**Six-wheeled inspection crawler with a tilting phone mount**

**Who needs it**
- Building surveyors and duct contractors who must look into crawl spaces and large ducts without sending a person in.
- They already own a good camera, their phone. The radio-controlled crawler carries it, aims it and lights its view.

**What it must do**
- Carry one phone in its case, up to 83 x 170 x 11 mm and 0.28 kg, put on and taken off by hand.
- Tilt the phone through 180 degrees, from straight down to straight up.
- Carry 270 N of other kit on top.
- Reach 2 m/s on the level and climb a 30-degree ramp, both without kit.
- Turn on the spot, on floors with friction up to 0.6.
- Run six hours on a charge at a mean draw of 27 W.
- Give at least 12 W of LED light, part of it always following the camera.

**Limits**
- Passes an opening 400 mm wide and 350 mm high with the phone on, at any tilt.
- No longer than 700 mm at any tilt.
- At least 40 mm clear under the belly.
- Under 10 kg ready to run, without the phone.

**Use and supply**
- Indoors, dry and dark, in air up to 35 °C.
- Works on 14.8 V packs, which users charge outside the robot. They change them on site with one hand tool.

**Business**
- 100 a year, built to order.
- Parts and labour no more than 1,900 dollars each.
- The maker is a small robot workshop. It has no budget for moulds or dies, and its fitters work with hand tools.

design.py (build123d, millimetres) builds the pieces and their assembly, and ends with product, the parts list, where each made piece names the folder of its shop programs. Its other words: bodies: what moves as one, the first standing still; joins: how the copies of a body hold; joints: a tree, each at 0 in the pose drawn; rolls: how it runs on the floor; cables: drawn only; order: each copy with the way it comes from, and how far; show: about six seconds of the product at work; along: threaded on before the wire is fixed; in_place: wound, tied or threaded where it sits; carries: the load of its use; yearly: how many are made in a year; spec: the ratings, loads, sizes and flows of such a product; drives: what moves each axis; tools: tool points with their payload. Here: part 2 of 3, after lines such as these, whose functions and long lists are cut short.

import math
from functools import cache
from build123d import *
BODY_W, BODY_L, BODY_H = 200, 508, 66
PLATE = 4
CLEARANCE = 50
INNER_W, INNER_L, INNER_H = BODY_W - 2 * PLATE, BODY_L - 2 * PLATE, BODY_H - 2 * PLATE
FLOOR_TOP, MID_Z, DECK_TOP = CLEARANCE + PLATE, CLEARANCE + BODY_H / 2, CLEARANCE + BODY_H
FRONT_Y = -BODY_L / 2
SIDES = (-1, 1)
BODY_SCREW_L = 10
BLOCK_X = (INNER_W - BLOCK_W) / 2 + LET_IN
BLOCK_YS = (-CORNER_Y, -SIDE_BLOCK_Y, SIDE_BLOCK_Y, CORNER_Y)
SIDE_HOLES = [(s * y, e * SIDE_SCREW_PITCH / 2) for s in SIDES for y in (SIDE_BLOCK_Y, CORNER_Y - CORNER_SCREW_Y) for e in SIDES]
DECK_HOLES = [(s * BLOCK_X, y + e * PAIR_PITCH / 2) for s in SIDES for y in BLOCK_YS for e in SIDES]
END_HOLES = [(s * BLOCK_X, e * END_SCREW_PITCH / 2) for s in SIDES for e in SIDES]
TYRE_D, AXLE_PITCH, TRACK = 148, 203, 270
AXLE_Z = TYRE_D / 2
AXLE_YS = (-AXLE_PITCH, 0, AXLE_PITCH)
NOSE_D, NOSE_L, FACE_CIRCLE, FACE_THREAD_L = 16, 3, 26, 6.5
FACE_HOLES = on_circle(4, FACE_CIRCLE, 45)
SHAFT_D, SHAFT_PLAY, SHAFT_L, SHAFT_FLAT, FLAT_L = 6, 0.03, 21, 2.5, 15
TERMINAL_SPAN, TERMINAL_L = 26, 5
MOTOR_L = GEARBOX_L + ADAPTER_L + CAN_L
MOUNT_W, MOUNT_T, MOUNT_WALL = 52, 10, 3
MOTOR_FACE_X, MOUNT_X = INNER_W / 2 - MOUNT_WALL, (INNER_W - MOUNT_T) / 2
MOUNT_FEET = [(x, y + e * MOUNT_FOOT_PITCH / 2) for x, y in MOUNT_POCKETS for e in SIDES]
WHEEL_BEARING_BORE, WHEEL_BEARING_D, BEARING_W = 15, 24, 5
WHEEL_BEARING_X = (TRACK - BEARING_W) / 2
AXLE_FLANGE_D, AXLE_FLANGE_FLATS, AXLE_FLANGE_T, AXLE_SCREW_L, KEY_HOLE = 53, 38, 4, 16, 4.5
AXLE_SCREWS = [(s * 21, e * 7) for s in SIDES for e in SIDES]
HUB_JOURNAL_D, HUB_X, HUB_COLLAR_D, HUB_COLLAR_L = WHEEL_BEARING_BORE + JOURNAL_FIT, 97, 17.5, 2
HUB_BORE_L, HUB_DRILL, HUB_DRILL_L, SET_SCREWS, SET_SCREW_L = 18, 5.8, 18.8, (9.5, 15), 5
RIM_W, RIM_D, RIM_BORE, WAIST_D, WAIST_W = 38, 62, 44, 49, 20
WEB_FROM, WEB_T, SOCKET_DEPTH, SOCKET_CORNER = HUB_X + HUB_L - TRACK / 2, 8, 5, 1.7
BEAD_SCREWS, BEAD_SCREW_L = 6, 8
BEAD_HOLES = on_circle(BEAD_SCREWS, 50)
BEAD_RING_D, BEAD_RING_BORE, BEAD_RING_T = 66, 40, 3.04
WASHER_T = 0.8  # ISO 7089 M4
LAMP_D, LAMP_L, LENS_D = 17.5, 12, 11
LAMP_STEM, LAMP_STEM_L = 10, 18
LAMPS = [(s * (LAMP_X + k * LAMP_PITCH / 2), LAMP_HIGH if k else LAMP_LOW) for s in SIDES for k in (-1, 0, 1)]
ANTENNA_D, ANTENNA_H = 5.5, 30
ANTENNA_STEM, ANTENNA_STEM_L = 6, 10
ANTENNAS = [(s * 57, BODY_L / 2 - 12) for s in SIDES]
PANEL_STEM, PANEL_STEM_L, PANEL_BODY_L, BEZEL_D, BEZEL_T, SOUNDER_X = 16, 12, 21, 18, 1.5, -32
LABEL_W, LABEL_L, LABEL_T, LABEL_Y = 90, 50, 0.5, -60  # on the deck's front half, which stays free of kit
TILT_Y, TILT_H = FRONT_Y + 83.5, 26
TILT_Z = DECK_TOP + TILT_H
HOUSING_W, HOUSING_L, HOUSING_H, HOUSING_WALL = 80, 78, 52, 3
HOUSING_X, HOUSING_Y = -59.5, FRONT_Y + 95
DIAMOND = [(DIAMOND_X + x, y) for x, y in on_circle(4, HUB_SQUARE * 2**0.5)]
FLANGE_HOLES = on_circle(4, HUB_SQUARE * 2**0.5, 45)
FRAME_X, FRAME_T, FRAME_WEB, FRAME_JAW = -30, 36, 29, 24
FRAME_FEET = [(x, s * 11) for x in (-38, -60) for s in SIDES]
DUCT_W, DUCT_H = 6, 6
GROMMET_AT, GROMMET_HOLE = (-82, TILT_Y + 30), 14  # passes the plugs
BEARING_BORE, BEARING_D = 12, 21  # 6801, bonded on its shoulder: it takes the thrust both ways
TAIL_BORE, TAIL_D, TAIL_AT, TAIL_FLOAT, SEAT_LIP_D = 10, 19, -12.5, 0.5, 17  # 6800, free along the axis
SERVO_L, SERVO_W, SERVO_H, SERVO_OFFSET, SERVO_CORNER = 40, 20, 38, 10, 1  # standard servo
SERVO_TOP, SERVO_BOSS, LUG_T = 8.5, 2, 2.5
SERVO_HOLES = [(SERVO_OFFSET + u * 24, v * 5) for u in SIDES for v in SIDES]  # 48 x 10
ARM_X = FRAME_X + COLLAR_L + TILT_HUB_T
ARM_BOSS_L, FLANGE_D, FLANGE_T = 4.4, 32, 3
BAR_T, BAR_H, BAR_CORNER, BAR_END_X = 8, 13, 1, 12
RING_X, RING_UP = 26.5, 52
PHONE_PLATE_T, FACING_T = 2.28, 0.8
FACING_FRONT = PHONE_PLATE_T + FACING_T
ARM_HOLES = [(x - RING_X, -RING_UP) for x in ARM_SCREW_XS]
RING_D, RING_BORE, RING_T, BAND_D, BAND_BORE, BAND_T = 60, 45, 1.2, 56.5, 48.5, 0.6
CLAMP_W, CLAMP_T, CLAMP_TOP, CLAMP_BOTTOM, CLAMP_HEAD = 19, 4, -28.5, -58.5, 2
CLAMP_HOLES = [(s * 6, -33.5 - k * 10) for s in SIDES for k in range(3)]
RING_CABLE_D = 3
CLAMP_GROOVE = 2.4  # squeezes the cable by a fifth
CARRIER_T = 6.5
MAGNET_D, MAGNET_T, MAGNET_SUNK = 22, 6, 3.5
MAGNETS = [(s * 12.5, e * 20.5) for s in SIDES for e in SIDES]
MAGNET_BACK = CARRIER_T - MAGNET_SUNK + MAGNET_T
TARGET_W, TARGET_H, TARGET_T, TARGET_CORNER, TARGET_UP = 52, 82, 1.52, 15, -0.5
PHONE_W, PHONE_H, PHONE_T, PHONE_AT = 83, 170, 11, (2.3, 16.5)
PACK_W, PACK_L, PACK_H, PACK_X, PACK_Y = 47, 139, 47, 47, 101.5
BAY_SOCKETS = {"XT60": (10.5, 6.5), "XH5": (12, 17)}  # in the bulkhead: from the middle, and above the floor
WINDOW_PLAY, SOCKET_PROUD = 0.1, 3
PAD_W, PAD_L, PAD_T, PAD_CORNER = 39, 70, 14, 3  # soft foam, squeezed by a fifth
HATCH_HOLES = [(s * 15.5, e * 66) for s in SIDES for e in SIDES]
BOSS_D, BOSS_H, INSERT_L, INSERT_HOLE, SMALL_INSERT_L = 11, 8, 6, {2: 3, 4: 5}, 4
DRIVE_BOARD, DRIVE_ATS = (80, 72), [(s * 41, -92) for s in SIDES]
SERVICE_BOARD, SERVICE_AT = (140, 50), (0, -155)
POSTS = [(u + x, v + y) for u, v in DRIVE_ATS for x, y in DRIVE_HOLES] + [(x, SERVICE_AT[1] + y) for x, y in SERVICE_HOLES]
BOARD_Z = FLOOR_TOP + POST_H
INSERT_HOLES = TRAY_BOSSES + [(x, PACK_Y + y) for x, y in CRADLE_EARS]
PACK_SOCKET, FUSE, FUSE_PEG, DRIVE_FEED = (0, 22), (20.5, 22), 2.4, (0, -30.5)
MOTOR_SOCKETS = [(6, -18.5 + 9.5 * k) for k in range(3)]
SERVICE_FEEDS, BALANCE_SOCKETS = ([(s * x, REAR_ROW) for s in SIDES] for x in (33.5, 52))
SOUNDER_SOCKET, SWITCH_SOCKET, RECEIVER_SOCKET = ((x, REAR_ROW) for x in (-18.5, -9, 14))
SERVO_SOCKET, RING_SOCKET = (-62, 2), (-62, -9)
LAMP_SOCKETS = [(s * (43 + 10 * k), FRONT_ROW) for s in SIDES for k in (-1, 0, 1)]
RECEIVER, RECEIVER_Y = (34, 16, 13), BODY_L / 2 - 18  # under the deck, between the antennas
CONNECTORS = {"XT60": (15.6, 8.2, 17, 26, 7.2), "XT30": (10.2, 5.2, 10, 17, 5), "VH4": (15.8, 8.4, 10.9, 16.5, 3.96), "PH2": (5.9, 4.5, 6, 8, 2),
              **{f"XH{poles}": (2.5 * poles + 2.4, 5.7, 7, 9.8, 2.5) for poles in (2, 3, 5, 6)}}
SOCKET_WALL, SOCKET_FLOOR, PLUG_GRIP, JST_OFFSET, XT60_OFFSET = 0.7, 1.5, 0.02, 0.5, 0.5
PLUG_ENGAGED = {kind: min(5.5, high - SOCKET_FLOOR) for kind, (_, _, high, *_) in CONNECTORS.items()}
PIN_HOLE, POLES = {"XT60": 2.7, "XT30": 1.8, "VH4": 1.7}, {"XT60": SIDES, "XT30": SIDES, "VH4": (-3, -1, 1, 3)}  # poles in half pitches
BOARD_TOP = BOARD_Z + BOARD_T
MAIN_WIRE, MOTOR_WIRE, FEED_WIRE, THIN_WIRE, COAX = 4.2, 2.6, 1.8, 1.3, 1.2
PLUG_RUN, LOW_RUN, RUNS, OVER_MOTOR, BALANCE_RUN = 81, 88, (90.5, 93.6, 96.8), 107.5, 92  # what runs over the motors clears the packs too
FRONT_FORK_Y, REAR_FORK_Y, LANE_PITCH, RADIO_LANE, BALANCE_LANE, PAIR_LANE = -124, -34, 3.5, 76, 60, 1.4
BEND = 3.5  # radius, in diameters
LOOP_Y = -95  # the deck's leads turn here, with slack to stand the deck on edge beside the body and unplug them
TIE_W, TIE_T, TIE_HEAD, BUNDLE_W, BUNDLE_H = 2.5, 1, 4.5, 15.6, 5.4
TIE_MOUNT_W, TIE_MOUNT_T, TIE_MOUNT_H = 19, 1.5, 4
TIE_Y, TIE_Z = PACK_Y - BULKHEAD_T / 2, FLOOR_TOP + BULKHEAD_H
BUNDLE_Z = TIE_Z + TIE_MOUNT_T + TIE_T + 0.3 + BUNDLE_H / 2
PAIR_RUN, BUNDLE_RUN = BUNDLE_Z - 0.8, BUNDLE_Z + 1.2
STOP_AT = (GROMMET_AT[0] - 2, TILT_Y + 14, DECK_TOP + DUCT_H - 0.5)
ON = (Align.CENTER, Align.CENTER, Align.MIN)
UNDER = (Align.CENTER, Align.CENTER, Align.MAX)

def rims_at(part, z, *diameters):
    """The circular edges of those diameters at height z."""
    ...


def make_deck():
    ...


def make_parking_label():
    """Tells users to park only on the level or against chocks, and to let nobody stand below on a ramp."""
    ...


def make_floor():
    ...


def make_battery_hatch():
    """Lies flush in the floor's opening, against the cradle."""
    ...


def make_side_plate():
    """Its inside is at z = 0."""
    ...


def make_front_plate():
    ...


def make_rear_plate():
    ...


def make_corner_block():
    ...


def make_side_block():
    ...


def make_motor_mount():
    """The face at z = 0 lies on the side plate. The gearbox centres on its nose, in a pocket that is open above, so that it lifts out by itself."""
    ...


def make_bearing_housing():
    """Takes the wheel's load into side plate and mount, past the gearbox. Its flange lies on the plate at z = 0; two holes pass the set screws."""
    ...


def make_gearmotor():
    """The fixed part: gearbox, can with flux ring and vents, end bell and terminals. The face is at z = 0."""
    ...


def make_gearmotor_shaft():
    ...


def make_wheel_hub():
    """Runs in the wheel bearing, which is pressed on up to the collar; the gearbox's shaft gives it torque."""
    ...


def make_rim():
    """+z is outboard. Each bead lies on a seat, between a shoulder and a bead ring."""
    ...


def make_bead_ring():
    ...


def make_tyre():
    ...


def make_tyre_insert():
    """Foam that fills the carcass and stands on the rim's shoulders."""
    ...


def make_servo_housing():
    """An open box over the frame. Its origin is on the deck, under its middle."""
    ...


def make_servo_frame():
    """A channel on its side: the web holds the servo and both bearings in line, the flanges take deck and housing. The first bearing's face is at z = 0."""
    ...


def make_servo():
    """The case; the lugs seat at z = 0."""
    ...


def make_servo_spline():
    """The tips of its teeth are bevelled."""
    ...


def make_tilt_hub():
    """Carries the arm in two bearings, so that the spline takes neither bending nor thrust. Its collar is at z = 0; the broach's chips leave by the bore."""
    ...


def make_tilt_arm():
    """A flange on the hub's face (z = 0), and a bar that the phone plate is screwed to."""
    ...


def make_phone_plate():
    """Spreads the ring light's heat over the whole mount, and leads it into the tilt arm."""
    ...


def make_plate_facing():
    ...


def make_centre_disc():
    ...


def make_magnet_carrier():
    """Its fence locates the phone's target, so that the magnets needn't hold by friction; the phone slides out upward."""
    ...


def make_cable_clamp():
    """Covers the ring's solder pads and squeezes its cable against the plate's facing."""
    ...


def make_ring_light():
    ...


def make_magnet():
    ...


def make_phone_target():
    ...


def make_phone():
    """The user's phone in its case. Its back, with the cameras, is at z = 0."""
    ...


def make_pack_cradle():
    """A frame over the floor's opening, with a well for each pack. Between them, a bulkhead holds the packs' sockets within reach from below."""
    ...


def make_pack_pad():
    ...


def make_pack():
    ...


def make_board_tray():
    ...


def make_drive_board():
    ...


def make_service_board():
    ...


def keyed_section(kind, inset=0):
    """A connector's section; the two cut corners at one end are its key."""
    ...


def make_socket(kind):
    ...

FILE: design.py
@cache
def make_plug(kind):
    """Drawn as it sits in its socket."""
    high, mated = CONNECTORS[kind][2:4]
    with BuildPart() as plug:
        extrude(Pos(0, 0, high) * keyed_section(kind), mated - high)
        extrude(Pos(0, 0, high) * keyed_section(kind, SOCKET_WALL - PLUG_GRIP), -PLUG_ENGAGED[kind])
    return plug.part


def make_receiver():
    with BuildPart() as receiver:
        Box(*RECEIVER, align=ON)
        fillet(receiver.edges().filter_by(Axis.Z), 2)
    return receiver.part


def make_headlight():
    """The barrel stands on the plate at z = 0; the threaded stem is hollow for the lead."""
    r = LAMP_D / 2
    with BuildPart() as lamp:
        with BuildSketch(Plane.XZ):
            Polygon((1.5, -LAMP_STEM_L), (LAMP_STEM / 2, -LAMP_STEM_L), (LAMP_STEM / 2, 0), (r, 0), (r, 7.2), (r - 0.4, 7.5), (r, 7.8), (r, 9.5), (LENS_D / 2 + 1, LAMP_L), (LENS_D / 2, LAMP_L), (LENS_D / 2, LAMP_L - 2), (0, LAMP_L - 2), (0, 4 - LAMP_STEM_L), (1.5, 4 - LAMP_STEM_L), align=None)
        revolve(axis=Axis.Z)
    return lamp.part


def make_headlight_lens():
    with BuildPart() as lens:
        with BuildSketch(Plane.XZ):
            with BuildLine():
                Polyline((0, LAMP_L + 2), (0, LAMP_L - 2), (LENS_D / 2, LAMP_L - 2), (LENS_D / 2, LAMP_L))
                TangentArc((0, LAMP_L + 2), (LENS_D / 2, LAMP_L), tangent=(1, 0))
            make_face()
        revolve(axis=Axis.Z)
    return lens.part


def make_antenna():
    with BuildPart() as antenna:
        Cone(ANTENNA_D / 2 + 0.25, ANTENNA_D / 2 - 0.25, ANTENNA_H, align=ON)
        fillet(antenna.edges().sort_by(Axis.Z)[-1], 2.2)
        Cylinder(ANTENNA_STEM / 2 + 1, 1, align=ON)
        Cylinder(ANTENNA_STEM / 2, ANTENNA_STEM_L, align=UNDER)
    return antenna.part


def panel_unit(face_d, face_depth):
    """A bezel that bears on the plate's outside at z = 0, with a sunken face, on a threaded bush."""
    with BuildPart() as unit:
        Cylinder(BEZEL_D / 2, BEZEL_T, align=ON)
        chamfer(rims_at(unit, BEZEL_T, BEZEL_D), 0.8)
        Cylinder(PANEL_STEM / 2, PANEL_STEM_L, align=UNDER)
        Cylinder(PANEL_STEM / 2 - 1, PANEL_BODY_L, align=UNDER)
        with Locations((0, 0, BEZEL_T)):
            Hole(face_d / 2, face_depth)
    return unit.part


def make_main_switch():
    """The button lies below its bezel, where backing into something doesn't press it."""
    return panel_unit(12, 0.8)


def make_sounder():
    return panel_unit(4, 3)


def make_tie_mount():
    with BuildPart() as mount:
        Box(TIE_MOUNT_W, TIE_MOUNT_W, TIE_MOUNT_T, align=ON)
        Box(TIE_MOUNT_W / 2, TIE_MOUNT_W / 2, TIE_MOUNT_H, align=ON)
        with Locations((0, 0, TIE_MOUNT_T)):
            Box(TIE_MOUNT_W, TIE_W + 0.7, TIE_T + 0.3, align=ON, mode=Mode.SUBTRACT)
    return mount.part


def make_cable_tie(wide, high):
    """Drawn tight round a bundle of that size, which runs along y through the origin."""
    with BuildPart() as tie:
        with BuildSketch(Plane.XZ):
            RectangleRounded(wide + 2 * TIE_T, high + 2 * TIE_T, TIE_T + 1)
            RectangleRounded(wide, high, 1, mode=Mode.SUBTRACT)
        extrude(amount=TIE_W / 2, both=True)
        with Locations((0, 0, high / 2)):
            Box(TIE_HEAD, TIE_HEAD, TIE_HEAD, align=ON)
    return tie.part


def make_grommet():
    with BuildPart() as grommet:
        Cylinder(GROMMET_HOLE / 2, PLATE, align=ON)
        with Locations((0, 0, -0.5), (0, 0, PLATE + 0.5)):
            Cylinder(GROMMET_HOLE / 2 + 1.5, 1)
        Hole(GROMMET_HOLE / 2 - 1.2)
    return grommet.part


# ---------------------------------------------------------------- standard parts
def with_socket(profile, key, top, depth):
    with BuildPart() as screw:
        with BuildSketch(Plane.XZ):
            Polygon(*profile, align=None)
        revolve(axis=Axis.Z)
        with BuildSketch(Plane.XY.offset(top)):
            RegularPolygon(key / 2, 6, major_radius=False)
        extrude(amount=-depth, mode=Mode.SUBTRACT)
    return screw.part


@cache
def make_button_screw(d, length):
    """ISO 7380."""
    head, high = 1.9 * d, 0.55 * d
    with BuildPart() as screw:
        with BuildSketch(Plane.XZ):
            with BuildLine():
                Polyline((0.4 * d, high), (0, high), (0, -length), (d / 2, -length), (d / 2, 0), (head / 2, 0), (head / 2, 0.15 * high))
                RadiusArc((0.4 * d, high), (head / 2, 0.15 * high), d)
            make_face()
        revolve(axis=Axis.Z)
        with BuildSketch(Plane.XY.offset(high)):
            RegularPolygon({3: 2, 4: 2.5}[d] / 2, 6, major_radius=False)
        extrude(amount=-0.35 * d, mode=Mode.SUBTRACT)
    return screw.part


@cache
def make_cap_screw(d, length):
    """ISO 4762."""
    r, key = {2: (1.9, 1.5), 3: (2.75, 2.5)}[d]
    return with_socket([(0, -length), (d / 2, -length), (d / 2, 0), (r, 0), (r, d), (0, d)], key, d, d / 2)


@cache
def make_countersunk_screw(d, length):
    """ISO 10642."""
    return with_socket([(0, -length), (d / 2, -length), (d / 2, -0.62 * d), (1.12 * d, 0), (0, 0)], {3: 2, 4: 2.5}[d], 0, 0.4 * d)


def make_set_screw():
    """ISO 4026."""
    return with_socket([(0, -SET_SCREW_L), (1.5, -SET_SCREW_L), (2, 0.5 - SET_SCREW_L), (2, 0), (0, 0)], 2, 0, 1.5)


def make_tapping_screw():
    return with_socket([(0, -9.5), (0.3, -9.5), (1.45, -7.2), (1.45, 0), (2.75, 0), (2.75, 1.3), (1.8, 2.3), (0, 2.3)], 2, 2.3, 1.2)


@cache
def make_ring(bore, d, low, high):
    """A washer, an insert or a ring of a bearing."""
    with BuildPart() as ring:
        with Locations((0, 0, low)):
            Cylinder(d / 2, high - low, align=ON)
        Hole(bore / 2)
    return ring.part


@cache
def make_panel_nut(d, flats, high):
    with BuildPart() as nut:
        with BuildSketch():
            RegularPolygon(flats / 2, 6, major_radius=False)
            Circle(d / 2, mode=Mode.SUBTRACT)
        extrude(amount=high)
    return nut.part


# ---------------------------------------------------------------- places
DOWN = Rot(180, 0, 0)


def outward(side, x, y, z):
    """A place on that side of the robot, with z pointing out and y up."""
    return Plane((side * x, y, z), x_dir=(0, side, 0), z_dir=(side, 0, 0)).location


def endward(end, y, x=0, z=MID_Z):
    """A place at that end of the robot, with z pointing out and y up."""
    return Plane((x, end * y, z), x_dir=(-end, 0, 0), z_dir=(0, end, 0)).location


def on_tilt_axis(x):
    return outward(1, x, TILT_Y, TILT_Z)


AXLES = [(s, y) for s in SIDES for y in AXLE_YS]
MOTORS = [outward(s, MOTOR_FACE_X, y, AXLE_Z) for s, y in AXLES]
HUBS = [outward(s, HUB_X, y, AXLE_Z) for s, y in AXLES]
BEARING_HOUSINGS = [outward(s, BODY_W / 2, y, AXLE_Z) for s, y in AXLES]
WHEEL_BEARINGS = [outward(s, WHEEL_BEARING_X, y, AXLE_Z) for s, y in AXLES]
WHEELS = [outward(s, TRACK / 2, y, AXLE_Z) for s, y in AXLES]
BEAD_RINGS = [wheel * turn * Pos(0, 0, RIM_W / 2) for wheel in WHEELS for turn in (DOWN, Rot())]
BLOCKS = [Pos(s * BLOCK_X, y, MID_Z) * Rot(0, 0, 180 * (y > 0)) for s in SIDES for y in BLOCK_YS]
LAMP_PLACES = [endward(-1, BODY_L / 2, x, MID_Z + z) for x, z in LAMPS]
SWITCH_PLACE, SOUNDER_PLACE = endward(1, BODY_L / 2), endward(1, BODY_L / 2, SOUNDER_X)
SERVO_PLACE = on_tilt_axis(FRAME_X - FRAME_WEB)
MOUNT_PLACE = endward(-1, BAR_T / 2 - TILT_Y, RING_X, TILT_Z + RING_UP)


def upright(board, at, offset=JST_OFFSET):
    return Pos(board[0] + at[0], board[1] + at[1] - offset, BOARD_TOP)


def lying(x, y, z):
    """A socket whose mouth faces the rear."""
    return Pos(x, y, z) * Rot(-90, 0, 0)


def in_bulkhead(kind):
    x, z = BAY_SOCKETS[kind]
    return [lying(s * x, PACK_Y + SOCKET_PROUD - CONNECTORS[kind][2], FLOOR_TOP + z) for s in SIDES]


BAY_PORTS, BAY_BALANCE_PORTS = in_bulkhead("XT60"), in_bulkhead("XH5")
PACK_PORTS = [lying(x + PACK_SOCKET[0], y + PACK_SOCKET[1] - XT60_OFFSET, BOARD_TOP + CONNECTORS["XT60"][1] / 2) for x, y in DRIVE_ATS]
MOTOR_PORTS = [upright(board, at, 0) for board in DRIVE_ATS for at in MOTOR_SOCKETS]
FEED_PORTS = [upright(board, DRIVE_FEED) for board in DRIVE_ATS] + [upright(SERVICE_AT, at) for at in SERVICE_FEEDS]
LIGHT_PORTS = [upright(SERVICE_AT, at) for at in LAMP_SOCKETS + [RING_SOCKET]]
BALANCE_PORTS = [upright(SERVICE_AT, at) for at in BALANCE_SOCKETS]
SERVO_PORT, RECEIVER_PORT, SWITCH_PORT, SOUNDER_PORT = (upright(SERVICE_AT, at) for at in (SERVO_SOCKET, RECEIVER_SOCKET, SWITCH_SOCKET, SOUNDER_SOCKET))

if __name__ == "__main__":
    body_screw, cap_screw = make_button_screw(4, BODY_SCREW_L), make_cap_screw(3, BEAD_SCREW_L)
    side_plate, corner_block, side_block = make_side_plate(), make_corner_block(), make_side_block()
    mount, gearmotor, shaft, hub, set_screw = make_motor_mount(), make_gearmotor(), make_gearmotor_shaft(), make_wheel_hub(), make_set_screw()
    rim, bead_ring, tyre, tyre_insert = make_rim(), make_bead_ring(), make_tyre(), make_tyre_insert()
    headlight, lens, antenna, magnet = make_headlight(), make_headlight_lens(), make_antenna(), make_magnet()
    pad, pack, drive_board, board_screw = make_pack_pad(), make_pack(), make_drive_board(), make_tapping_screw()
    bearing_housing, insert = make_bearing_housing(), make_ring(4, INSERT_HOLE[4], -INSERT_L, 0)
    assembly = Compound(children=[
        Pos(0, 0, CLEARANCE) * make_floor(),  # Floor-1
        Pos(0, 0, DECK_TOP - PLATE) * make_deck(),  # Deck-1
        Pos(0, LABEL_Y, DECK_TOP) * make_parking_label(),  # Parking label-1
        *[outward(s, INNER_W / 2, 0, MID_Z) * side_plate for s in SIDES],  # Side plate
        endward(-1, INNER_L / 2) * make_front_plate(),  # Front plate-1
        endward(1, INNER_L / 2) * make_rear_plate(),  # Rear plate-1
        *[BLOCKS[k] * corner_block for k in (0, 3, 4, 7)],  # Corner block
        *[BLOCKS[k] * side_block for k in (1, 2, 5, 6)],  # Side block
        *[Pos(x, y, DECK_TOP) * body_screw for x, y in DECK_HOLES],  # Deck screw, nylon patch
        *[Pos(x, y, CLEARANCE) * DOWN * body_screw for x, y in DECK_HOLES + MOUNT_FEET],  # Floor screw, thread lock
        *[Pos(x, y, CLEARANCE) * DOWN * body_screw for x, y in INSERT_HOLES],  # Tray screw, nylon patch
        *[outward(s, BODY_W / 2, y, MID_Z + z) * body_screw for s in SIDES for y, z in SIDE_HOLES],  # Side screw, thread lock
        *[endward(e, BODY_L / 2, x, MID_Z + z) * body_screw for e in SIDES for x, z in END_HOLES],  # End screw, thread lock
        *[place * Pos(0, 0, MOUNT_WALL) * mount for place in MOTORS],  # Motor mount
        *[place * gearmotor for place in MOTORS],  # Gearmotor
        *[place * shaft for place in MOTORS],  # Gearmotor shaft
        *[place * Pos(x, y, MOUNT_WALL) * cap_screw for place in MOTORS for x, y in FACE_HOLES],  # Motor screw, thread lock
        *[place * bearing_housing for place in BEARING_HOUSINGS],  # Bearing housing
        *[place * Pos(x, y, AXLE_FLANGE_T) * make_button_screw(4, AXLE_SCREW_L) for place in BEARING_HOUSINGS for x, y in AXLE_SCREWS],  # Axle screw, thread lock
        *[place * make_ring(18.4, WHEEL_BEARING_D, 0, BEARING_W) for place in WHEEL_BEARINGS],  # Wheel bearing outer ring
        *[place * make_ring(WHEEL_BEARING_BORE, 17.9, 0, BEARING_W) for place in WHEEL_BEARINGS],  # Wheel bearing inner ring
        *[place * hub for place in HUBS],  # Wheel hub
        *[place * Pos(0, SHAFT_FLAT + SET_SCREW_L, z) * Rot(-90, 0, 0) * set_screw for place in HUBS for z in SET_SCREWS],  # Set screw, thread lock
        *[place * rim for place in WHEELS],  # Rim
        *[place * tyre for place in WHEELS],  # Tyre
        *[place * tyre_insert for place in WHEELS],  # Tyre insert
        *[place * bead_ring for place in BEAD_RINGS],  # Bead ring
        *[place * Pos(x, y, BEAD_RING_T) * cap_screw for place in BEAD_RINGS for x, y in BEAD_HOLES],  # Bead screw, thread lock
        *[place * Pos(0, 0, WEB_FROM + WEB_T) * make_ring(4.3, 9, 0, WASHER_T) for place in WHEELS],  # Wheel washer
        *[place * Pos(0, 0, WEB_FROM + WEB_T + WASHER_T) * make_button_screw(4, 12) for place in WHEELS],  # Wheel screw, thread lock
        *[place * headlight for place in LAMP_PLACES],  # Headlight
        *[place * lens for place in LAMP_PLACES],  # Headlight lens
        *[place * Pos(0, 0, -PLATE) * DOWN * make_panel_nut(LAMP_STEM, 14, 3) for place in LAMP_PLACES],  # Headlight nut, thread lock
        *[Pos(x, y, DECK_TOP) * antenna for x, y in ANTENNAS],  # Antenna
        *[Pos(x, y, DECK_TOP - PLATE) * DOWN * make_panel_nut(ANTENNA_STEM, 8, 2) for x, y in ANTENNAS],  # Antenna nut, thread lock
        SWITCH_PLACE * make_main_switch(),  # Main switch-1
        SOUNDER_PLACE * make_sounder(),  # Sounder-1
        *[place * Pos(0, 0, -PLATE) * DOWN * make_panel_nut(PANEL_STEM, 19, 3) for place in (SWITCH_PLACE, SOUNDER_PLACE)],  # Panel nut, thread lock
        Pos(*GROMMET_AT, DECK_TOP - PLATE) * make_grommet(),  # Grommet-1
        Pos(*STOP_AT) * Rot(0, -90, 0) * make_cable_tie(RING_CABLE_D, RING_CABLE_D),  # Cable stop-1
        Pos(0, TIE_Y, TIE_Z) * make_tie_mount(),  # Tie mount-1
        Pos(0, TIE_Y, BUNDLE_Z) * make_cable_tie(BUNDLE_W, BUNDLE_H),  # Cable tie-1
        Pos(HOUSING_X, HOUSING_Y, DECK_TOP) * make_servo_housing(),  # Servo housing-1
        *[Pos(x, TILT_Y + y, DECK_TOP + HOUSING_H) * body_screw for x, y in DIAMOND],  # Housing screw, nylon patch
        on_tilt_axis(FRAME_X) * make_servo_frame(),  # Servo frame-1
        *[Pos(x, TILT_Y + y, DECK_TOP - PLATE) * DOWN * body_screw for x, y in FRAME_FEET],  # Frame screw, thread lock
        SERVO_PLACE * make_servo(),  # Servo-1
        SERVO_PLACE * make_servo_spline(),  # Servo spline-1
        *[SERVO_PLACE * Pos(x, y, -LUG_T) * DOWN * cap_screw for x, y in SERVO_HOLES],  # Servo screw, thread lock

        on_tilt_axis(FRAME_X - BEARING_W) * make_ring(15.4, BEARING_D, 0, BEARING_W),  # Tilt bearing outer ring-1
        on_tilt_axis(FRAME_X - BEARING_W) * make_ring(BEARING_BORE, 14.9, 0, BEARING_W),  # Tilt bearing inner ring-1
        on_tilt_axis(FRAME_X + TAIL_AT - BEARING_W) * make_ring(13.4, TAIL_D, 0, BEARING_W),  # Tail bearing outer ring-1
        on_tilt_axis(FRAME_X + TAIL_AT - BEARING_W) * make_ring(TAIL_BORE, 12.9, 0, BEARING_W),  # Tail bearing inner ring-1
        on_tilt_axis(FRAME_X) * make_tilt_hub(),  # Tilt hub-1
        on_tilt_axis(ARM_X) * make_tilt_arm(),  # Tilt arm-1
        *[on_tilt_axis(ARM_X + ARM_BOSS_L + FLANGE_T) * Pos(x, y) * make_button_screw(4, 12) for x, y in FLANGE_HOLES],  # Flange screw, thread lock
        MOUNT_PLACE * make_phone_plate(),  # Phone plate-1
        MOUNT_PLACE * Pos(0, 0, PHONE_PLATE_T) * make_plate_facing(),  # Plate facing-1
        MOUNT_PLACE * Pos(0, 0, PHONE_PLATE_T) * make_centre_disc(),  # Centre disc-1
        *[MOUNT_PLACE * Pos(x, y, FACING_FRONT) * body_screw for x, y in ARM_HOLES],  # Arm screw, thread lock
        MOUNT_PLACE * make_magnet_carrier(),  # Magnet carrier-1
        MOUNT_PLACE * Pos(0, 0, FACING_FRONT) * make_button_screw(4, 8),  # Carrier screw, nylon patch-1
        MOUNT_PLACE * insert,  # Carrier insert-1
        *[MOUNT_PLACE * Pos(x, y, MAGNET_SUNK - CARRIER_T) * magnet for x, y in MAGNETS],  # Magnet
        *[MOUNT_PLACE * Pos(x, y, -0.12) * make_countersunk_screw(4, 8) for x, y in MAGNETS],  # Magnet screw, nylon patch
        MOUNT_PLACE * Pos(0, 0, PHONE_PLATE_T) * make_ring_light(),  # Ring light-1
        MOUNT_PLACE * Pos(0, 0, FACING_FRONT) * make_cable_clamp(),  # Cable clamp-1
        *[MOUNT_PLACE * Pos(x, y, FACING_FRONT + CLAMP_T - CLAMP_HEAD) * make_cap_screw(2, 8) for x, y in CLAMP_HOLES],  # Clamp screw, nylon patch
        *[MOUNT_PLACE * Pos(x, y) * make_ring(2, INSERT_HOLE[2], -SMALL_INSERT_L, 0) for x, y in CLAMP_HOLES],  # Clamp insert
        MOUNT_PLACE * Pos(PHONE_AT[0], TARGET_UP, -MAGNET_BACK - TARGET_T) * make_phone_target(),  # Phone target-1
        MOUNT_PLACE * Pos(*PHONE_AT, -MAGNET_BACK - TARGET_T) * make_phone(),  # Phone-1
        Pos(0, PACK_Y, FLOOR_TOP) * make_pack_cradle(),  # Pack cradle-1
        *[Pos(s * PACK_X, PACK_Y, DECK_TOP - PLATE - PAD_T) * pad for s in SIDES],  # Pack pad
        *[Pos(s * PACK_X, PACK_Y, FLOOR_TOP) * pack for s in SIDES],  # Battery pack
        Pos(0, PACK_Y, CLEARANCE) * make_battery_hatch(),  # Battery hatch-1
        *[Pos(x, PACK_Y + y, CLEARANCE) * DOWN * body_screw for x, y in HATCH_HOLES],  # Hatch screw, nylon patch
        *[Pos(x, PACK_Y + y, FLOOR_TOP) * DOWN * insert for x, y in HATCH_HOLES],  # Hatch insert
        *[Pos(x, y, FLOOR_TOP) * DOWN * insert for x, y in INSERT_HOLES],  # Tray insert
        Pos(0, 0, FLOOR_TOP) * make_board_tray(),  # Board tray-1
        *[Pos(*at, BOARD_Z) * drive_board for at in DRIVE_ATS],  # Drive board
        Pos(*SERVICE_AT, BOARD_Z) * make_service_board(),  # Service board-1
        *[Pos(x, y, BOARD_TOP) * board_screw for x, y in POSTS],  # Board screw
        Pos(0, RECEIVER_Y, DECK_TOP - PLATE) * DOWN * make_receiver(),  # Receiver-1
        *[place * make_socket("XT60") for place in BAY_PORTS],  # Bay socket
        *[place * make_plug("XT60") for place in BAY_PORTS],  # Bay plug
        *[place * make_socket("XH5") for place in BAY_BALANCE_PORTS],  # Bay balance socket
        *[place * make_plug("XH5") for place in BAY_BALANCE_PORTS],  # Bay balance plug
        *[place * make_socket("XT60") for place in PACK_PORTS],  # Pack socket
        *[place * make_plug("XT60") for place in PACK_PORTS],  # Pack plug
        *[place * make_socket("XT30") for place in MOTOR_PORTS],  # Motor socket
        *[place * make_plug("XT30") for place in MOTOR_PORTS],  # Motor plug
        *[place * make_socket("VH4") for place in FEED_PORTS],  # Feed socket
        *[place * make_plug("VH4") for place in FEED_PORTS],  # Feed plug
        *[place * make_socket("XH2") for place in LIGHT_PORTS],  # Light socket
        *[place * make_plug("XH2") for place in LIGHT_PORTS],  # Light plug
        *[place * make_socket("XH5") for place in BALANCE_PORTS],  # Balance socket
        *[place * make_plug("XH5") for place in BALANCE_PORTS],  # Balance plug
        SWITCH_PORT * make_socket("PH2"),  # Switch socket-1
        SWITCH_PORT * make_plug("PH2"),  # Switch plug-1
        SOUNDER_PORT * make_socket("XH2"),  # Sounder socket-1
        SOUNDER_PORT * make_plug("XH2"),  # Sounder plug-1
        SERVO_PORT * make_socket("XH3"),  # Signal socket-1
        SERVO_PORT * make_plug("XH3"),  # Signal plug-1
        RECEIVER_PORT * make_socket("XH6"),  # Radio socket-1
        RECEIVER_PORT * make_plug("XH6"),  # Radio plug-1
    ])


# ---------------------------------------------------------------- product
def copies(name, first, last=None):
    """The names of copies first to last of a piece; with one number."""
    return [f"{name}-{k}" for k in (range(first, last + 1) if last else range(1, first + 1))]


def share(name, each, k):
    """The copies of a piece that belong to the k-th of several like groups, counted from 1."""
    return copies(name, each * (k - 1) + 1, each * k)


def put(names, way, travel, **more):
    return {"put": [names] if isinstance(names, str) else names, "from": list(way), "travel": travel, **more}


def made(folder, material, finish, **more):
    return {"folder": folder, "material": material, "finish": finish, **more}


def screw(name):
    return {"bought": name, "finish": "blackened steel"}


def thread(male, d, pitch, start, end, x=0, y=0):
    return {"male": male, "d": d, "pitch": pitch, "from": [x, y, start], "to": [x, y, end]}


UP, BELOW, FORE, AFT, INBOARD, OUTBOARD = (0, 0, 1), (0, 0, -1), (0, -1, 0), (0, 1, 0), (1, 0, 0), (-1, 0, 0)
WHEEL_NAMES = [f"{side} {axle} wheel" for side in ("right", "left") for axle in ("front", "middle", "rear")]
NUMBERED_AXLES = [(k, s) for k, (s, _) in enumerate(AXLES, 1)]
PHENOLIC, CARBON = ("phenolic laminate", "#222226 plastic"), ("carbon fibre laminate", "#222226 plastic")
PRINTED = ("ASA", "#1c1f26 plastic")
ANODISED, CLEAR_ANODISED = ("aluminium 6061-T6", "black anodised"), ("aluminium 6061-T6", "aluminium")
GEARMOTOR = "brushed DC gear motor 12 V, 32 mm planetary 27:1, 313 rpm, 2.94 N m and 20 A at stall, two output ball bearings, suppression capacitors"
SERVO = "standard servo 6 V 2.4 N m, steel gears 300:1, potentiometer, two ball bearings, 25T spline, 180 degrees of travel"
HEADLIGHT = "eagle-eye LED lamp 18 mm, 12 V 1.5 W"


# Each kind of connector: its catalogue name, finish, grams, and the board or cradle that holds each of its sockets
DRIVES, SERVICE, CRADLE = copies("Drive board", 2), "Service board-1", "Pack cradle-1"
YELLOW, XH2 = "#e8c020 plastic", ("JST XH 2-pole 3 A", "white plastic", 0.2)
PORTS = {"Bay": ("Amass XT60 60 A in-line", YELLOW, 3.5, [CRADLE] * 2), "Bay balance": ("JST XH 5-pole 3 A in-line", "white plastic", 0.5, [CRADLE] * 2),
         "Pack": ("Amass XT60 60 A", YELLOW, 3.5, DRIVES), "Motor": ("Amass XT30 30 A", YELLOW, 1, sorted(DRIVES * 3)),
         "Feed": ("JST VH 4-pole 10 A", "white plastic", 1.3, DRIVES + [SERVICE] * 2), "Balance": ("JST XH 5-pole 3 A", "white plastic", 0.5, [SERVICE] * 2),
         "Light": (*XH2, [SERVICE] * 7), "Switch": ("JST PH 2-pole 2 A", "white plastic", 0.1, [SERVICE]), "Sounder": (*XH2, [SERVICE]),
         "Signal": ("JST XH 3-pole 3 A", "white plastic", 0.3, [SERVICE]), "Radio": ("JST XH 6-pole 3 A", "white plastic", 0.6, [SERVICE])}
SOCKETS = [(f"{use} socket-{k}", f"{use} plug-{k}", holder) for use, (*_, holders) in PORTS.items() for k, holder in enumerate(holders, 1)]
RED, BLACK, WHITE = "#c0281e plastic", "black rubber", "white plastic"
BALANCE_WIRES = (BLACK, WHITE, WHITE, WHITE, RED)


def way(radius, corners, aside):
    """A cable's points on the chassis: straight from corner to corner with an arc at each, and shifted aside by a vector that turns with it."""
    corners, aside = [Vector(corner) for corner in corners], Vector(aside)
    legs = [(b - a).normalized() for a, b in zip(corners, corners[1:])]
    points = [(corners[0] + aside, legs[0])]
    for corner, before, after in zip(corners[1:], legs, legs[1:]):
        angle = before.get_angle(after)
        reach = radius * math.tan(math.radians(angle) / 2)
        points.append((corner - before * reach + aside, before))
        aside = aside.rotate(Axis((0, 0, 0), before.cross(after)), angle)
        points.append((corner + after * reach + aside, after))
    return [["chassis", [round(v, 2) for v in at], [round(v, 3) for v in to]] for at, to in points + [(corners[-1] + aside, legs[-1])]]


def cable(d, finish, *corners, onward=()):
    return {"d": d, "finish": finish, "through": way(BEND * d, corners, (0, 0, 0)) + list(onward)}


def ribbon(finishes, *corners, row=(1, 0, 0)):
    """Thin wires side by side; they leave the first corner in that row."""
    middle = (len(finishes) - 1) / 2
    return [{"d": THIN_WIRE, "finish": finish, "through": way((BEND + middle) * THIN_WIRE, corners, Vector(row) * (k - middle) * THIN_WIRE)} for k, finish in enumerate(finishes)]


def pole(port, kind, side=0):
    """Where a wire leaves a plug: at the pole on that side, or in the middle."""
    return (port * Pos(side * CONNECTORS[kind][4] / 2, 0, CONNECTORS[kind][3])).position


def drop(port, kind, z, side=0):
    """The last two corners of a wire that comes along at height z and goes down into an upright plug."""
    end = pole(port, kind, side)
    return (end.X, end.Y, z), end


def motor_wires():
    """Two from each motor's tabs: up between the motors, along the middle, and out to the side's bridge. The rear ones are tied down on the bulkhead."""
    lane, tab, tab_top, (low, middle, high) = MOTOR_FACE_X - MOTOR_L - TERMINAL_L / 2, TERMINAL_SPAN / 2, AXLE_Z + 2, RUNS
    for s, ports in zip(SIDES, (MOTOR_PORTS[:3], MOTOR_PORTS[3:])):
        # finish, the tab's y, lane and height of the run, the y where it turns out, its plug and pole
        for finish, y, x, z, turn, port, side in (
                (BLACK, tab - AXLE_PITCH, lane, middle, FRONT_FORK_Y, ports[0], -s), (RED, -tab - AXLE_PITCH, lane, high, FRONT_FORK_Y, ports[0], s),
                (RED, -tab, lane, low, REAR_FORK_Y + 6, ports[2], s), (BLACK, tab, lane, middle, REAR_FORK_Y, ports[2], -s),
                (RED, AXLE_PITCH - tab, lane, high, REAR_FORK_Y, ports[1], s), (BLACK, AXLE_PITCH + tab, lane - LANE_PITCH, high, REAR_FORK_Y, ports[1], -s)):
            tied = [(s * x, TIE_Y + 40, z), (s * x, TIE_Y + 10, BUNDLE_RUN), (s * x, TIE_Y - 10, BUNDLE_RUN), (s * x, TIE_Y - 40, z)] if y > TIE_Y else []
            yield cable(MOTOR_WIRE, finish, (s * lane, y, tab_top), (s * x, y, z), *tied, (s * x, turn, z), *drop(port, "XT30", z, side))


def pack_leads():
    """Each pack's own leads, from its inner side through the gap in the cradle's wall to the bulkhead."""
    for s, port, balance in zip(SIDES, BAY_PORTS, BAY_BALANCE_PORTS):
        flank = s * (PACK_X - PACK_W / 2)
        for side, finish in zip(SIDES, (BLACK, RED)):
            x, y, z = pole(port, "XT60", side)
            turn = y + 18 - 3 * s * side
            yield cable(MAIN_WIRE, finish, (flank, turn + abs(flank - x), z), (x, turn, z), (x, y, z))
        x, y, z = pole(balance, "XH5")
        yield from ribbon(BALANCE_WIRES, (x, y, z), (x, y + 35, z), (flank, y + 35, z))


def supply_wires():
    """From the bulkhead over the middle motors to the boards, and the feed from each drive board to the service board."""
    for k, s in enumerate(SIDES):
        for side, finish in zip(SIDES, (BLACK, RED)):
            (u, v, w), (x, y, z) = (BAY_PORTS[k] * Pos(side * CONNECTORS["XT60"][4] / 2, 0)).position, pole(PACK_PORTS[k], "XT60", side)
            top = s * 14 + 3 * side
            yield cable(MAIN_WIRE, finish, (u, v, w), (u, v - 16, w), (top, 42, OVER_MOTOR), (x, 8, OVER_MOTOR), (x, y + 18.5, OVER_MOTOR), (x, y + 14, z), (x, y, z))
        (u, v, w), x = BAY_BALANCE_PORTS[k].position, s * BALANCE_LANE
        yield from ribbon(BALANCE_WIRES, (u, v, w), (u, v - 22, w), (u, v - 22, OVER_MOTOR), (u, 63, OVER_MOTOR), (x, 36, OVER_MOTOR), (x, -15, OVER_MOTOR),
                          (x, -70, BALANCE_RUN), (x, -115, BALANCE_RUN), *drop(BALANCE_PORTS[k], "XH5", BALANCE_RUN))
        for side, finish in zip(POLES["VH4"], (WHITE, WHITE, BLACK, RED)):
            yield cable(FEED_WIRE, finish, *drop(FEED_PORTS[k], "VH4", LOW_RUN, side)[::-1], *drop(FEED_PORTS[k + 2], "VH4", LOW_RUN, side))


def rear_plate_leads():
    """The pairs of switch and sounder: along the middle, between the motors' ends and under their wires."""
    back, past_motors, low = BODY_L / 2 - PANEL_BODY_L, AXLE_PITCH - TERMINAL_SPAN, MID_Z - 5
    yield from ribbon((WHITE, BLACK), (PAIR_LANE, back, low), (PAIR_LANE, past_motors + 20, low), (PAIR_LANE, past_motors, PAIR_RUN), (PAIR_LANE, FRONT_FORK_Y + 8, PAIR_RUN),
                      *drop(SWITCH_PORT, "PH2", PAIR_RUN))
    yield from ribbon((RED, BLACK), (SOUNDER_X, back, low), (SOUNDER_X, back - 8, low), (-PAIR_LANE, back - 8, low), (-PAIR_LANE, past_motors + 20, low),
                      (-PAIR_LANE, past_motors, PAIR_RUN), (-PAIR_LANE, FRONT_FORK_Y + 18, PAIR_RUN), *drop(SOUNDER_PORT, "XH2", PAIR_RUN))


def radio_leads():
    """The antennas' pigtails stay with the deck. The receiver's lead lies loose beside the left pack, and rises with the deck."""
    plug, front, lane = pole(RECEIVER_PORT, "XH6"), RECEIVER_Y - RECEIVER[1] / 2, RADIO_LANE
    yield from ribbon((WHITE, WHITE, BLACK, RED, WHITE, WHITE), (12, front, OVER_MOTOR), (12, front - 8, OVER_MOTOR), (lane, PACK_Y + PACK_L / 2, OVER_MOTOR), (lane, -110, OVER_MOTOR),
                      (lane - 10, plug.Y, OVER_MOTOR), *drop(RECEIVER_PORT, "XH6", OVER_MOTOR))
    for s, (x, y) in zip(SIDES, ANTENNAS):
        yield cable(COAX, BLACK, (s * RECEIVER[0] / 2, y, OVER_MOTOR), (x - s * ANTENNA_STEM / 2, y, OVER_MOTOR))


def light_and_servo_leads():
    """The lamps' wires over the front motors; servo and ring light in a loop to the grommet, the ring's on under the frame to its clamp.

    The ring's cable slides in the frame's duct: until its stop meets the frame it gives 25 more, of which the ends of the tilt take half.
    """
    stem_end = FRONT_Y + LAMP_STEM_L
    for (x, z), port in zip(LAMPS, LIGHT_PORTS):
        yield from ribbon((RED, BLACK), (x, stem_end - 4, MID_Z + z), (x, stem_end + 8, MID_Z + z), (x, stem_end + (18 if z > 0 else 11), OVER_MOTOR), *drop(port, "XH2", OVER_MOTOR))
    (x, y), outlet = GROMMET_AT, (SERVO_PLACE * Pos(SERVO_OFFSET - SERVO_L / 2, 0, SERVO_TOP - SERVO_H + 3)).position
    out = SERVO_SOCKET[0]
    yield from ribbon((BLACK, RED, WHITE), *drop(SERVO_PORT, "XH3", PLUG_RUN)[::-1], (out, LOOP_Y, PLUG_RUN), (x + 3, LOOP_Y, PLUG_RUN), (x + 3, y, PLUG_RUN), (x + 3, y, TILT_Z - 14),
                      (outlet.X, outlet.Y - 8, TILT_Z - 14), outlet - (0, 8, 0), outlet)
    duct, groove = DECK_TOP + DUCT_H / 2, TILT_Y - BAR_T / 2 - FACING_FRONT - CLAMP_GROOVE / 2
    clamp_foot, (back, _, over) = TILT_Z + RING_UP + CLAMP_BOTTOM, STOP_AT
    yield cable(RING_CABLE_D, BLACK, *drop(LIGHT_PORTS[6], "XH2", LOW_RUN)[::-1], (out, LOOP_Y, LOW_RUN), (back, LOOP_Y, LOW_RUN), (back, y, LOW_RUN), (back, y, over), (back, TILT_Y, over),
                (back + 16, TILT_Y, duct), (HOUSING_X + HOUSING_W / 2, TILT_Y, duct),
                onward=[["phone mount", [RING_X + 4.5, groove - 4, clamp_foot - 6.8], [-0.15, 0.15, 1]],
                        ["phone mount", [RING_X, groove, clamp_foot + 3], [0, 0, 1]], ["phone mount", [RING_X, groove, TILT_Z + RING_UP - RING_D / 2], [0, 0, 1]]])


def drive_steps(k, s):
    out, back = (s, 0, 0), (-s, 0, 0)
    return [{"group": f"drive {k}", "steps": [
        {"put": [f"Motor mount-{k}"]}, put([f"Gearmotor-{k}", f"Gearmotor shaft-{k}"], back, 35), put(share("Motor screw, thread lock", 4, k), out, 15)]},
        put(f"@drive {k}", back, 25),
        {"group": f"axle {k}", "steps": [
            {"put": [f"Bearing housing-{k}"]},
            {"group": f"axle hub {k}", "steps": [{"put": [f"Wheel hub-{k}"]}, put([f"Wheel bearing outer ring-{k}", f"Wheel bearing inner ring-{k}"], back, 45)]},
            put(f"@axle hub {k}", out, 45)]},
        put(f"@axle {k}", out, 25), put(share("Axle screw, thread lock", 4, k), out, 40), put(share("Set screw, thread lock", 2, k), UP, 25)]


def side_steps(n, s):
    """A whole side is built on its plate, and stands with its three mounts in the floor's pockets."""
    return [{"group": f"side {n}", "steps": [
        {"put": [f"Side plate-{n}"]},
        put(share("Corner block", 2, n) + share("Side block", 2, n), (-s, 0, 0), 10), put(share("Side screw, thread lock", len(SIDE_HOLES), n), (s, 0, 0), 15),
        *[step for k, side in NUMBERED_AXLES if side == s for step in drive_steps(k, s)]]},
        put(f"@side {n}", UP, 50), put(share("Floor screw, thread lock", 8, n) + copies("Floor screw, thread lock", 11 + 6 * n, 16 + 6 * n), BELOW, 15)]


def wheel_steps(k, s):
    out, back = (s, 0, 0), (-s, 0, 0)
    return [{"group": f"wheel {k}", "steps": [
                {"put": [f"Tyre insert-{k}"]},
                {"put": [f"Tyre-{k}"], "in_place": "opened"},
                put(f"Rim-{k}", out, 50),
                put(f"Bead ring-{2 * k - 1}", back, 15), put(share("Bead screw, thread lock", BEAD_SCREWS, 2 * k - 1), back, 12),
                put(f"Bead ring-{2 * k}", out, 15), put(share("Bead screw, thread lock", BEAD_SCREWS, 2 * k), out, 12)]},
            put(f"@wheel {k}", out, 40), put(f"Wheel washer-{k}", out, 40), put(f"Wheel screw, thread lock-{k}", out, 50)]


def plugs(*uses):
    return [name for use in uses for name in copies(f"{use} plug", len(PORTS[use][3]))]


product = {
    "name": "Six-wheel-drive inspection crawler robot with tilting phone mount",
    "yearly": 100,
    "pieces": {
        "Floor": made("floor", *PHENOLIC),
        "Deck": made("deck", *PHENOLIC),
        "Battery hatch": made("battery_hatch", *PHENOLIC),
        "Side plate": made("side_plate", *CARBON),
        "Front plate": made("front_plate", *PHENOLIC),
        "Rear plate": made("rear_plate", *PHENOLIC),
        "Phone plate": made("phone_plate", *ANODISED),
        "Plate facing": made("plate_facing", *PHENOLIC),
        "Centre disc": made("centre_disc", *PHENOLIC),
        "Corner block": made("corner_block", *ANODISED),
        "Side block": made("side_block", *ANODISED),
        "Motor mount": made("motor_mount", *CLEAR_ANODISED),
        "Bearing housing": made("bearing_housing", *ANODISED),
        "Wheel hub": made("wheel_hub", *ANODISED),
        "Rim": made("rim", *ANODISED),
        "Bead ring": made("bead_ring", *ANODISED),
        "Servo housing": made("servo_housing", *PRINTED),
        "Servo frame": made("servo_frame", *CLEAR_ANODISED),
        "Tilt hub": made("tilt_hub", *CLEAR_ANODISED),
        "Tilt arm": made("tilt_arm", *ANODISED),
        "Magnet carrier": made("magnet_carrier", *PRINTED),
        "Cable clamp": made("cable_clamp", *PRINTED),
        "Phone target": made("phone_target", "steel DC01", "#5c5c5e paint"),
        "Pack cradle": made("pack_cradle", *PRINTED),
        "Pack pad": made("pack_pad", "foam", "#55585c plastic"),
        "Board tray": made("board_tray", *PRINTED),
        "Drive board": made("drive_board", "FR4", "green plastic"),
        "Service board": made("service_board", "FR4", "green plastic"),
        "Gearmotor": {"bought": GEARMOTOR, "material": "steel", "finish": "zinc steel", "grams": 323,
                      "threads": [thread(False, 3, 0.5, 0, -FACE_THREAD_L, x, y) for x, y in FACE_HOLES]},
        "Gearmotor shaft": {"bought": GEARMOTOR, "material": "steel", "finish": "steel", "grams": 7},
        "Servo": {"bought": SERVO, "finish": "black plastic", "grams": 58},
        "Servo spline": {"bought": SERVO, "material": "steel", "finish": "steel", "grams": 3},
        "Tyre": {"bought": "model crawler tyre 148 x 59 for a 2.2 inch bead-lock rim", "material": "rubber NR", "finish": "black rubber", "grams": 190},
        "Tyre insert": {"bought": "closed-cell foam insert for a 2.2 inch crawler tyre", "material": "foam", "finish": "#55585c plastic", "grams": 73},
        "Wheel bearing outer ring": {"bought": "BEARING 6802"},
        "Wheel bearing inner ring": {"bought": "BEARING 6802"},
        "Tilt bearing outer ring": {"bought": "BEARING 6801"},
        "Tilt bearing inner ring": {"bought": "BEARING 6801"},
        "Tail bearing outer ring": {"bought": "BEARING 6800"},
        "Tail bearing inner ring": {"bought": "BEARING 6800"},
        "Headlight": {"bought": HEADLIGHT, "material": "aluminium", "finish": "black paint", "grams": 8, "threads": [thread(True, LAMP_STEM, 1, 0, -LAMP_STEM_L)]},
        "Headlight lens": {"bought": HEADLIGHT, "material": "acrylic", "finish": "#fbfbe6 plastic", "grams": 0.4},
        "Headlight nut, thread lock": {"bought": "panel nut M10x1, 14 across flats", "material": "steel", "finish": "zinc steel", "grams": 2, "threads": [thread(False, LAMP_STEM, 1, 0, 3)]},
        "Ring light": {"bought": "COB LED ring 60 mm, 12 V 3 W, 6500 K, on aluminium, with thermal tape", "material": "aluminium", "finish": "#f6f6a4 plastic", "grams": 5},
        "Magnet": {"bought": "rubber-coated neodymium pot magnet 22 x 6, M4, 38 N", "finish": "black rubber", "grams": 9, "threads": [thread(False, 4, 0.7, 0, -MAGNET_T)]},
        "Phone": {"bought": "smartphone in its case, the camera", "finish": "#7d7d80 plastic", "grams": 275},
        "Antenna": {"bought": "2.4 GHz stub antenna, insulated stem M6x0.75, coax pigtail with U.FL plug", "finish": "black plastic", "grams": 4, "threads": [thread(True, ANTENNA_STEM, 0.75, 0, -ANTENNA_STEM_L)]},
        "Antenna nut, thread lock": {"bought": "panel nut M6x0.75, 8 across flats", "material": "brass", "finish": "brass", "grams": 0.5, "threads": [thread(False, ANTENNA_STEM, 0.75, 0, 2)]},
        "Main switch": {"bought": "flush latching push-button switch 24 V 2 A, IP65, bush M16x1, with leads", "finish": "black plastic", "grams": 9, "threads": [thread(True, PANEL_STEM, 1, 0, -PANEL_STEM_L)]},
        "Sounder": {"bought": "panel buzzer 12 V 20 mA, 85 dB, IP65, bush M16x1, with leads", "finish": "black plastic", "grams": 7, "threads": [thread(True, PANEL_STEM, 1, 0, -PANEL_STEM_L)]},
        "Panel nut, thread lock": {"bought": "panel nut M16x1, 19 across flats", "material": "steel", "finish": "zinc steel", "grams": 2.5, "threads": [thread(False, PANEL_STEM, 1, 0, 3)]},
        "Grommet": {"bought": "rubber grommet for a 14 mm hole in 4 mm plate", "material": "rubber", "finish": "black rubber", "grams": 0.7},
        "Parking label": {"bought": "self-adhesive printed plastic label 90 x 50", "finish": YELLOW, "grams": 3},
        "Tie mount": {"bought": "self-adhesive cable tie mount 19 x 19", "material": "PA6", "finish": "black plastic", "grams": 0.7},
        **{name: {"bought": "cable tie 2.5 x 100", "material": "PA6", "finish": "black plastic", "grams": 0.2} for name in ("Cable tie", "Cable stop")},
        # The packs come out by the hatch, and are charged on a balance charger
        "Battery pack": {"bought": "hard-case LiPo battery pack 4S 14.8 V 7 Ah 50C, 139 x 47 x 47, XT60 and balance leads", "finish": "#2b2f3a plastic", "grams": 660},
        "Receiver": {"bought": "2.4 GHz radio receiver, 6 V, 4 channels, failsafe, two U.FL sockets", "finish": "black plastic", "grams": 10},
        **{f"{use} {half}": {"bought": f"{name} {half}", "finish": finish, "grams": grams} for use, (name, finish, grams, _) in PORTS.items() for half in ("socket", "plug")},
        **{name: screw("ISO7380 M4x10") for name in ("Deck screw, nylon patch", "Floor screw, thread lock", "Tray screw, nylon patch", "Side screw, thread lock", "End screw, thread lock",
                                                   "Hatch screw, nylon patch", "Housing screw, nylon patch", "Frame screw, thread lock", "Arm screw, thread lock")},
        **{name: screw("ISO7380 M4x12") for name in ("Wheel screw, thread lock", "Flange screw, thread lock")},
        **{name: screw("ISO4762 M3x8") for name in ("Bead screw, thread lock", "Servo screw, thread lock", "Motor screw, thread lock")},
        "Axle screw, thread lock": screw("ISO7380 M4x16"),
        "Carrier screw, nylon patch": screw("ISO7380 M4x8"),
        "Magnet screw, nylon patch": screw("ISO10642 M4x8"),
        "Set screw, thread lock": screw("ISO4026 M4x5"),
        "Clamp screw, nylon patch": screw("ISO4762 M2x8"),
        "Board screw": {"bought": "TAPPING 2.9x9.5"},
        "Wheel washer": screw("ISO7089 M4"),
        "Carrier insert": {"bought": "INSERT M4x6"},
        "Tray insert": {"bought": "INSERT M4x6"},
        "Hatch insert": {"bought": "INSERT M4x6"},
        "Clamp insert": {"bought": "INSERT M2x4"},
    },
    "bodies": {
        "chassis": ["Floor-1"],
        **{name: [f"{piece}-{k}" for piece in ("Gearmotor shaft", "Wheel hub", "Wheel bearing inner ring", "Rim", "Tyre", "Tyre insert", "Wheel washer", "Wheel screw, thread lock")]
           + share("Set screw, thread lock", 2, k) + share("Bead ring", 2, k) + share("Bead screw, thread lock", 2 * BEAD_SCREWS, k) for k, name in enumerate(WHEEL_NAMES, 1)},
        "phone mount": [f"{piece}-1" for piece in ("Servo spline", "Tilt bearing inner ring", "Tail bearing inner ring", "Tilt hub", "Tilt arm", "Phone plate", "Plate facing", "Centre disc", "Magnet carrier",
                                                   "Carrier screw, nylon patch", "Carrier insert", "Ring light", "Cable clamp", "Phone target", "Phone")]
        + copies("Flange screw, thread lock", 4) + copies("Arm screw, thread lock", 2) + copies("Magnet", 4) + copies("Magnet screw, nylon patch", 4) + copies("Clamp screw, nylon patch", 6) + copies("Clamp insert", 6),
    },
    "joins": [
        ["Tilt bearing inner ring-1", "Tilt hub-1", "press"],
        ["Tail bearing inner ring-1", "Tilt hub-1", "press"],
        *[[f"Wheel bearing inner ring-{k}", f"Wheel hub-{k}", "press"] for k, _ in NUMBERED_AXLES],
        # Retaining compound
        ["Tilt bearing outer ring-1", "Servo frame-1", "glue"],
        *[[f"Wheel bearing outer ring-{k}", f"Bearing housing-{k}", "glue"] for k, _ in NUMBERED_AXLES],
        *[["Phone target-1", name, "magnet"] for name in copies("Magnet", 4)],
        *[[socket, holder, "glue" if holder == CRADLE else "solder"] for socket, _, holder in SOCKETS],
        # Adhesive tape, not liquid glue
        ["Ring light-1", "Phone plate-1", "glue"],
        ["Plate facing-1", "Phone plate-1", "glue"],
        ["Phone target-1", "Phone-1", "glue"],
        *[[name, "Deck-1", "glue"] for name in ("Receiver-1", "Parking label-1", *copies("Pack pad", 2))],
        ["Tie mount-1", CRADLE, "glue"],
        # Plugs hold by their sprung contacts or a latch, and are pulled by hand
        *[[plug, socket, "press"] for socket, plug, _ in SOCKETS],
        # Knurled inserts, melted in with a hot tip
        *[[name, "Magnet carrier-1", "press"] for name in ("Carrier insert-1", *copies("Clamp insert", 6))],
        *[[name, "Board tray-1", "press"] for name in share("Tray insert", 4, 1)],
        *[[name, CRADLE, "press"] for name in share("Tray insert", 4, 2) + copies("Hatch insert", 4)],
        # The tie closes by its ratchet
        ["Cable tie-1", "Tie mount-1", "tie"],
    ],
    "joints": [
        *[{"name": name, "type": "hinge", "on": "chassis", "moves": name, "at": [s * MOTOR_FACE_X, y, AXLE_Z], "axis": [1, 0, 0]} for name, (s, y) in zip(WHEEL_NAMES, AXLES)],
        {"name": "tilt", "type": "hinge", "on": "chassis", "moves": "phone mount", "at": [FRAME_X, TILT_Y, TILT_Z], "axis": [-1, 0, 0], "range": [-90, 90]},
    ],
    "drives": [
        # The wheels' figures hold at 12 V, to which the bridges' duty is capped.
        *[{"joint": name, "by": [f"Gearmotor-{k}", f"Gearmotor shaft-{k}"], "rated": 0.7, "peak": 2.94, "speed": 313 * 6} for k, name in enumerate(WHEEL_NAMES, 1)],
        {"joint": "tilt", "by": ["Servo-1", "Servo spline-1"], "rated": 0.8, "peak": 2.4, "speed": 330},
    ],
    "rolls": {"along": list(FORE), "wheels": [[name, f"Tyre-{k}"] for k, name in enumerate(WHEEL_NAMES, 1)]},
    # Rails
    #   14.8 V, 15 A lasting and 60 A for 2 s, twice: each pack feeds only its own side's drive board, by 12 AWG, XT60, a 40 A fuse and a MOSFET switch
    #   14.8 V, 3 A: from each drive board by a 5 A fuse, a diode and the feed link (20 AWG, VH) to the service board, so that no pack charges the other
    #   10 V and 5 V, 0.5 A: linear regulators for the gate drivers, the amplifiers and the controllers
    #   6 V, 5 A: step-down converter for servo and receiver
    #   12 V, 3 A: step-down converter for the lights and the sounder
    # Loads and inputs
    #   main switch: pulls the gates of both MOSFET switches, and so cuts the drives and all else; a pair, PH, and a wire of each feed link
    #   flat packs: the service board opens the main switch's return, and all goes dead
    #   gearmotors 1 to 3, 4 to 6: the right and the left H-bridge (100 A MOSFETs); 16 AWG pairs, XT30
    #   each motor's current: a shunt of its own, by which it is held to 20 A for 2 s and 4.8 A lasting; the air's heat: a thermistor on each drive board
    #   tilt servo with its potentiometer: 6 V and the receiver's channel 3; three-wire ribbon, XH
    #   headlights, ring light, sounder: 12 V, each on a low-side switch; a pair to each lamp and the sounder, and a two-core cable to the ring, XH
    #   receiver: 6 V; six-wire ribbon, XH, whose two drive channels go on by the feed links; a coax to each antenna, U.FL
    #   cell voltages: the pack monitor's dividers, which are cut off with the main switch; balance leads, XH
    # Current and heat limits, failsafe, low-voltage cut-off and alarm are the controllers' firmware, which is left out
    "cables": [*pack_leads(), *supply_wires(), *motor_wires(), *rear_plate_leads(), *radio_leads(), *light_and_servo_leads()],
    "order": [
        {"put": ["Floor-1"]},
        *[step for n, s in enumerate(SIDES, 1) for step in side_steps(n, s)],
        {"group": "boards", "steps": [
            {"put": ["Board tray-1"]}, put(share("Tray insert", 4, 1), BELOW, 10),
            *[step for board in (*DRIVES, SERVICE) for step in (
                {"group": board, "steps": [{"put": [board]}, put([socket for socket, _, on in SOCKETS if on == board], UP, 10)]}, put(f"@{board}", UP, 15))],
            put(copies("Board screw", len(POSTS)), UP, 30)]},
        put("@boards", UP, 50),
        {"group": "cradle", "steps": [
            {"put": [CRADLE]}, put(share("Tray insert", 4, 2) + copies("Hatch insert", 4), BELOW, 10),
            put([socket for socket, _, on in SOCKETS if on == CRADLE], AFT, 20), put("Tie mount-1", UP, 10)]},
        put("@cradle", UP, 50),
        put(copies("Tray screw, nylon patch", len(INSERT_HOLES)), BELOW, 15),
        {"group": "front", "steps": [
            {"put": ["Front plate-1"]}, *[put([f"Headlight-{k}", f"Headlight lens-{k}"], FORE, 25) for k in range(1, 7)], put(copies("Headlight nut, thread lock", 6), AFT, 20)]},
        put("@front", FORE, 25), put(copies("End screw, thread lock", 4), FORE, 30),
        {"group": "rear", "steps": [{"put": ["Rear plate-1"]}, put(["Main switch-1", "Sounder-1"], AFT, 30), put(copies("Panel nut, thread lock", 2), FORE, 25)]},
        put("@rear", AFT, 30), put(copies("End screw, thread lock", 5, 8), AFT, 35),
        # Each plug comes with its wires; those of servo, ring light and receiver go in while the deck stands on edge beside the body
        put(plugs("Motor", "Feed", "Balance", "Light", "Switch", "Sounder", "Signal", "Radio"), UP, 10), put(plugs("Pack"), AFT, 10), {"put": ["Cable tie-1"], "in_place": "tied"},
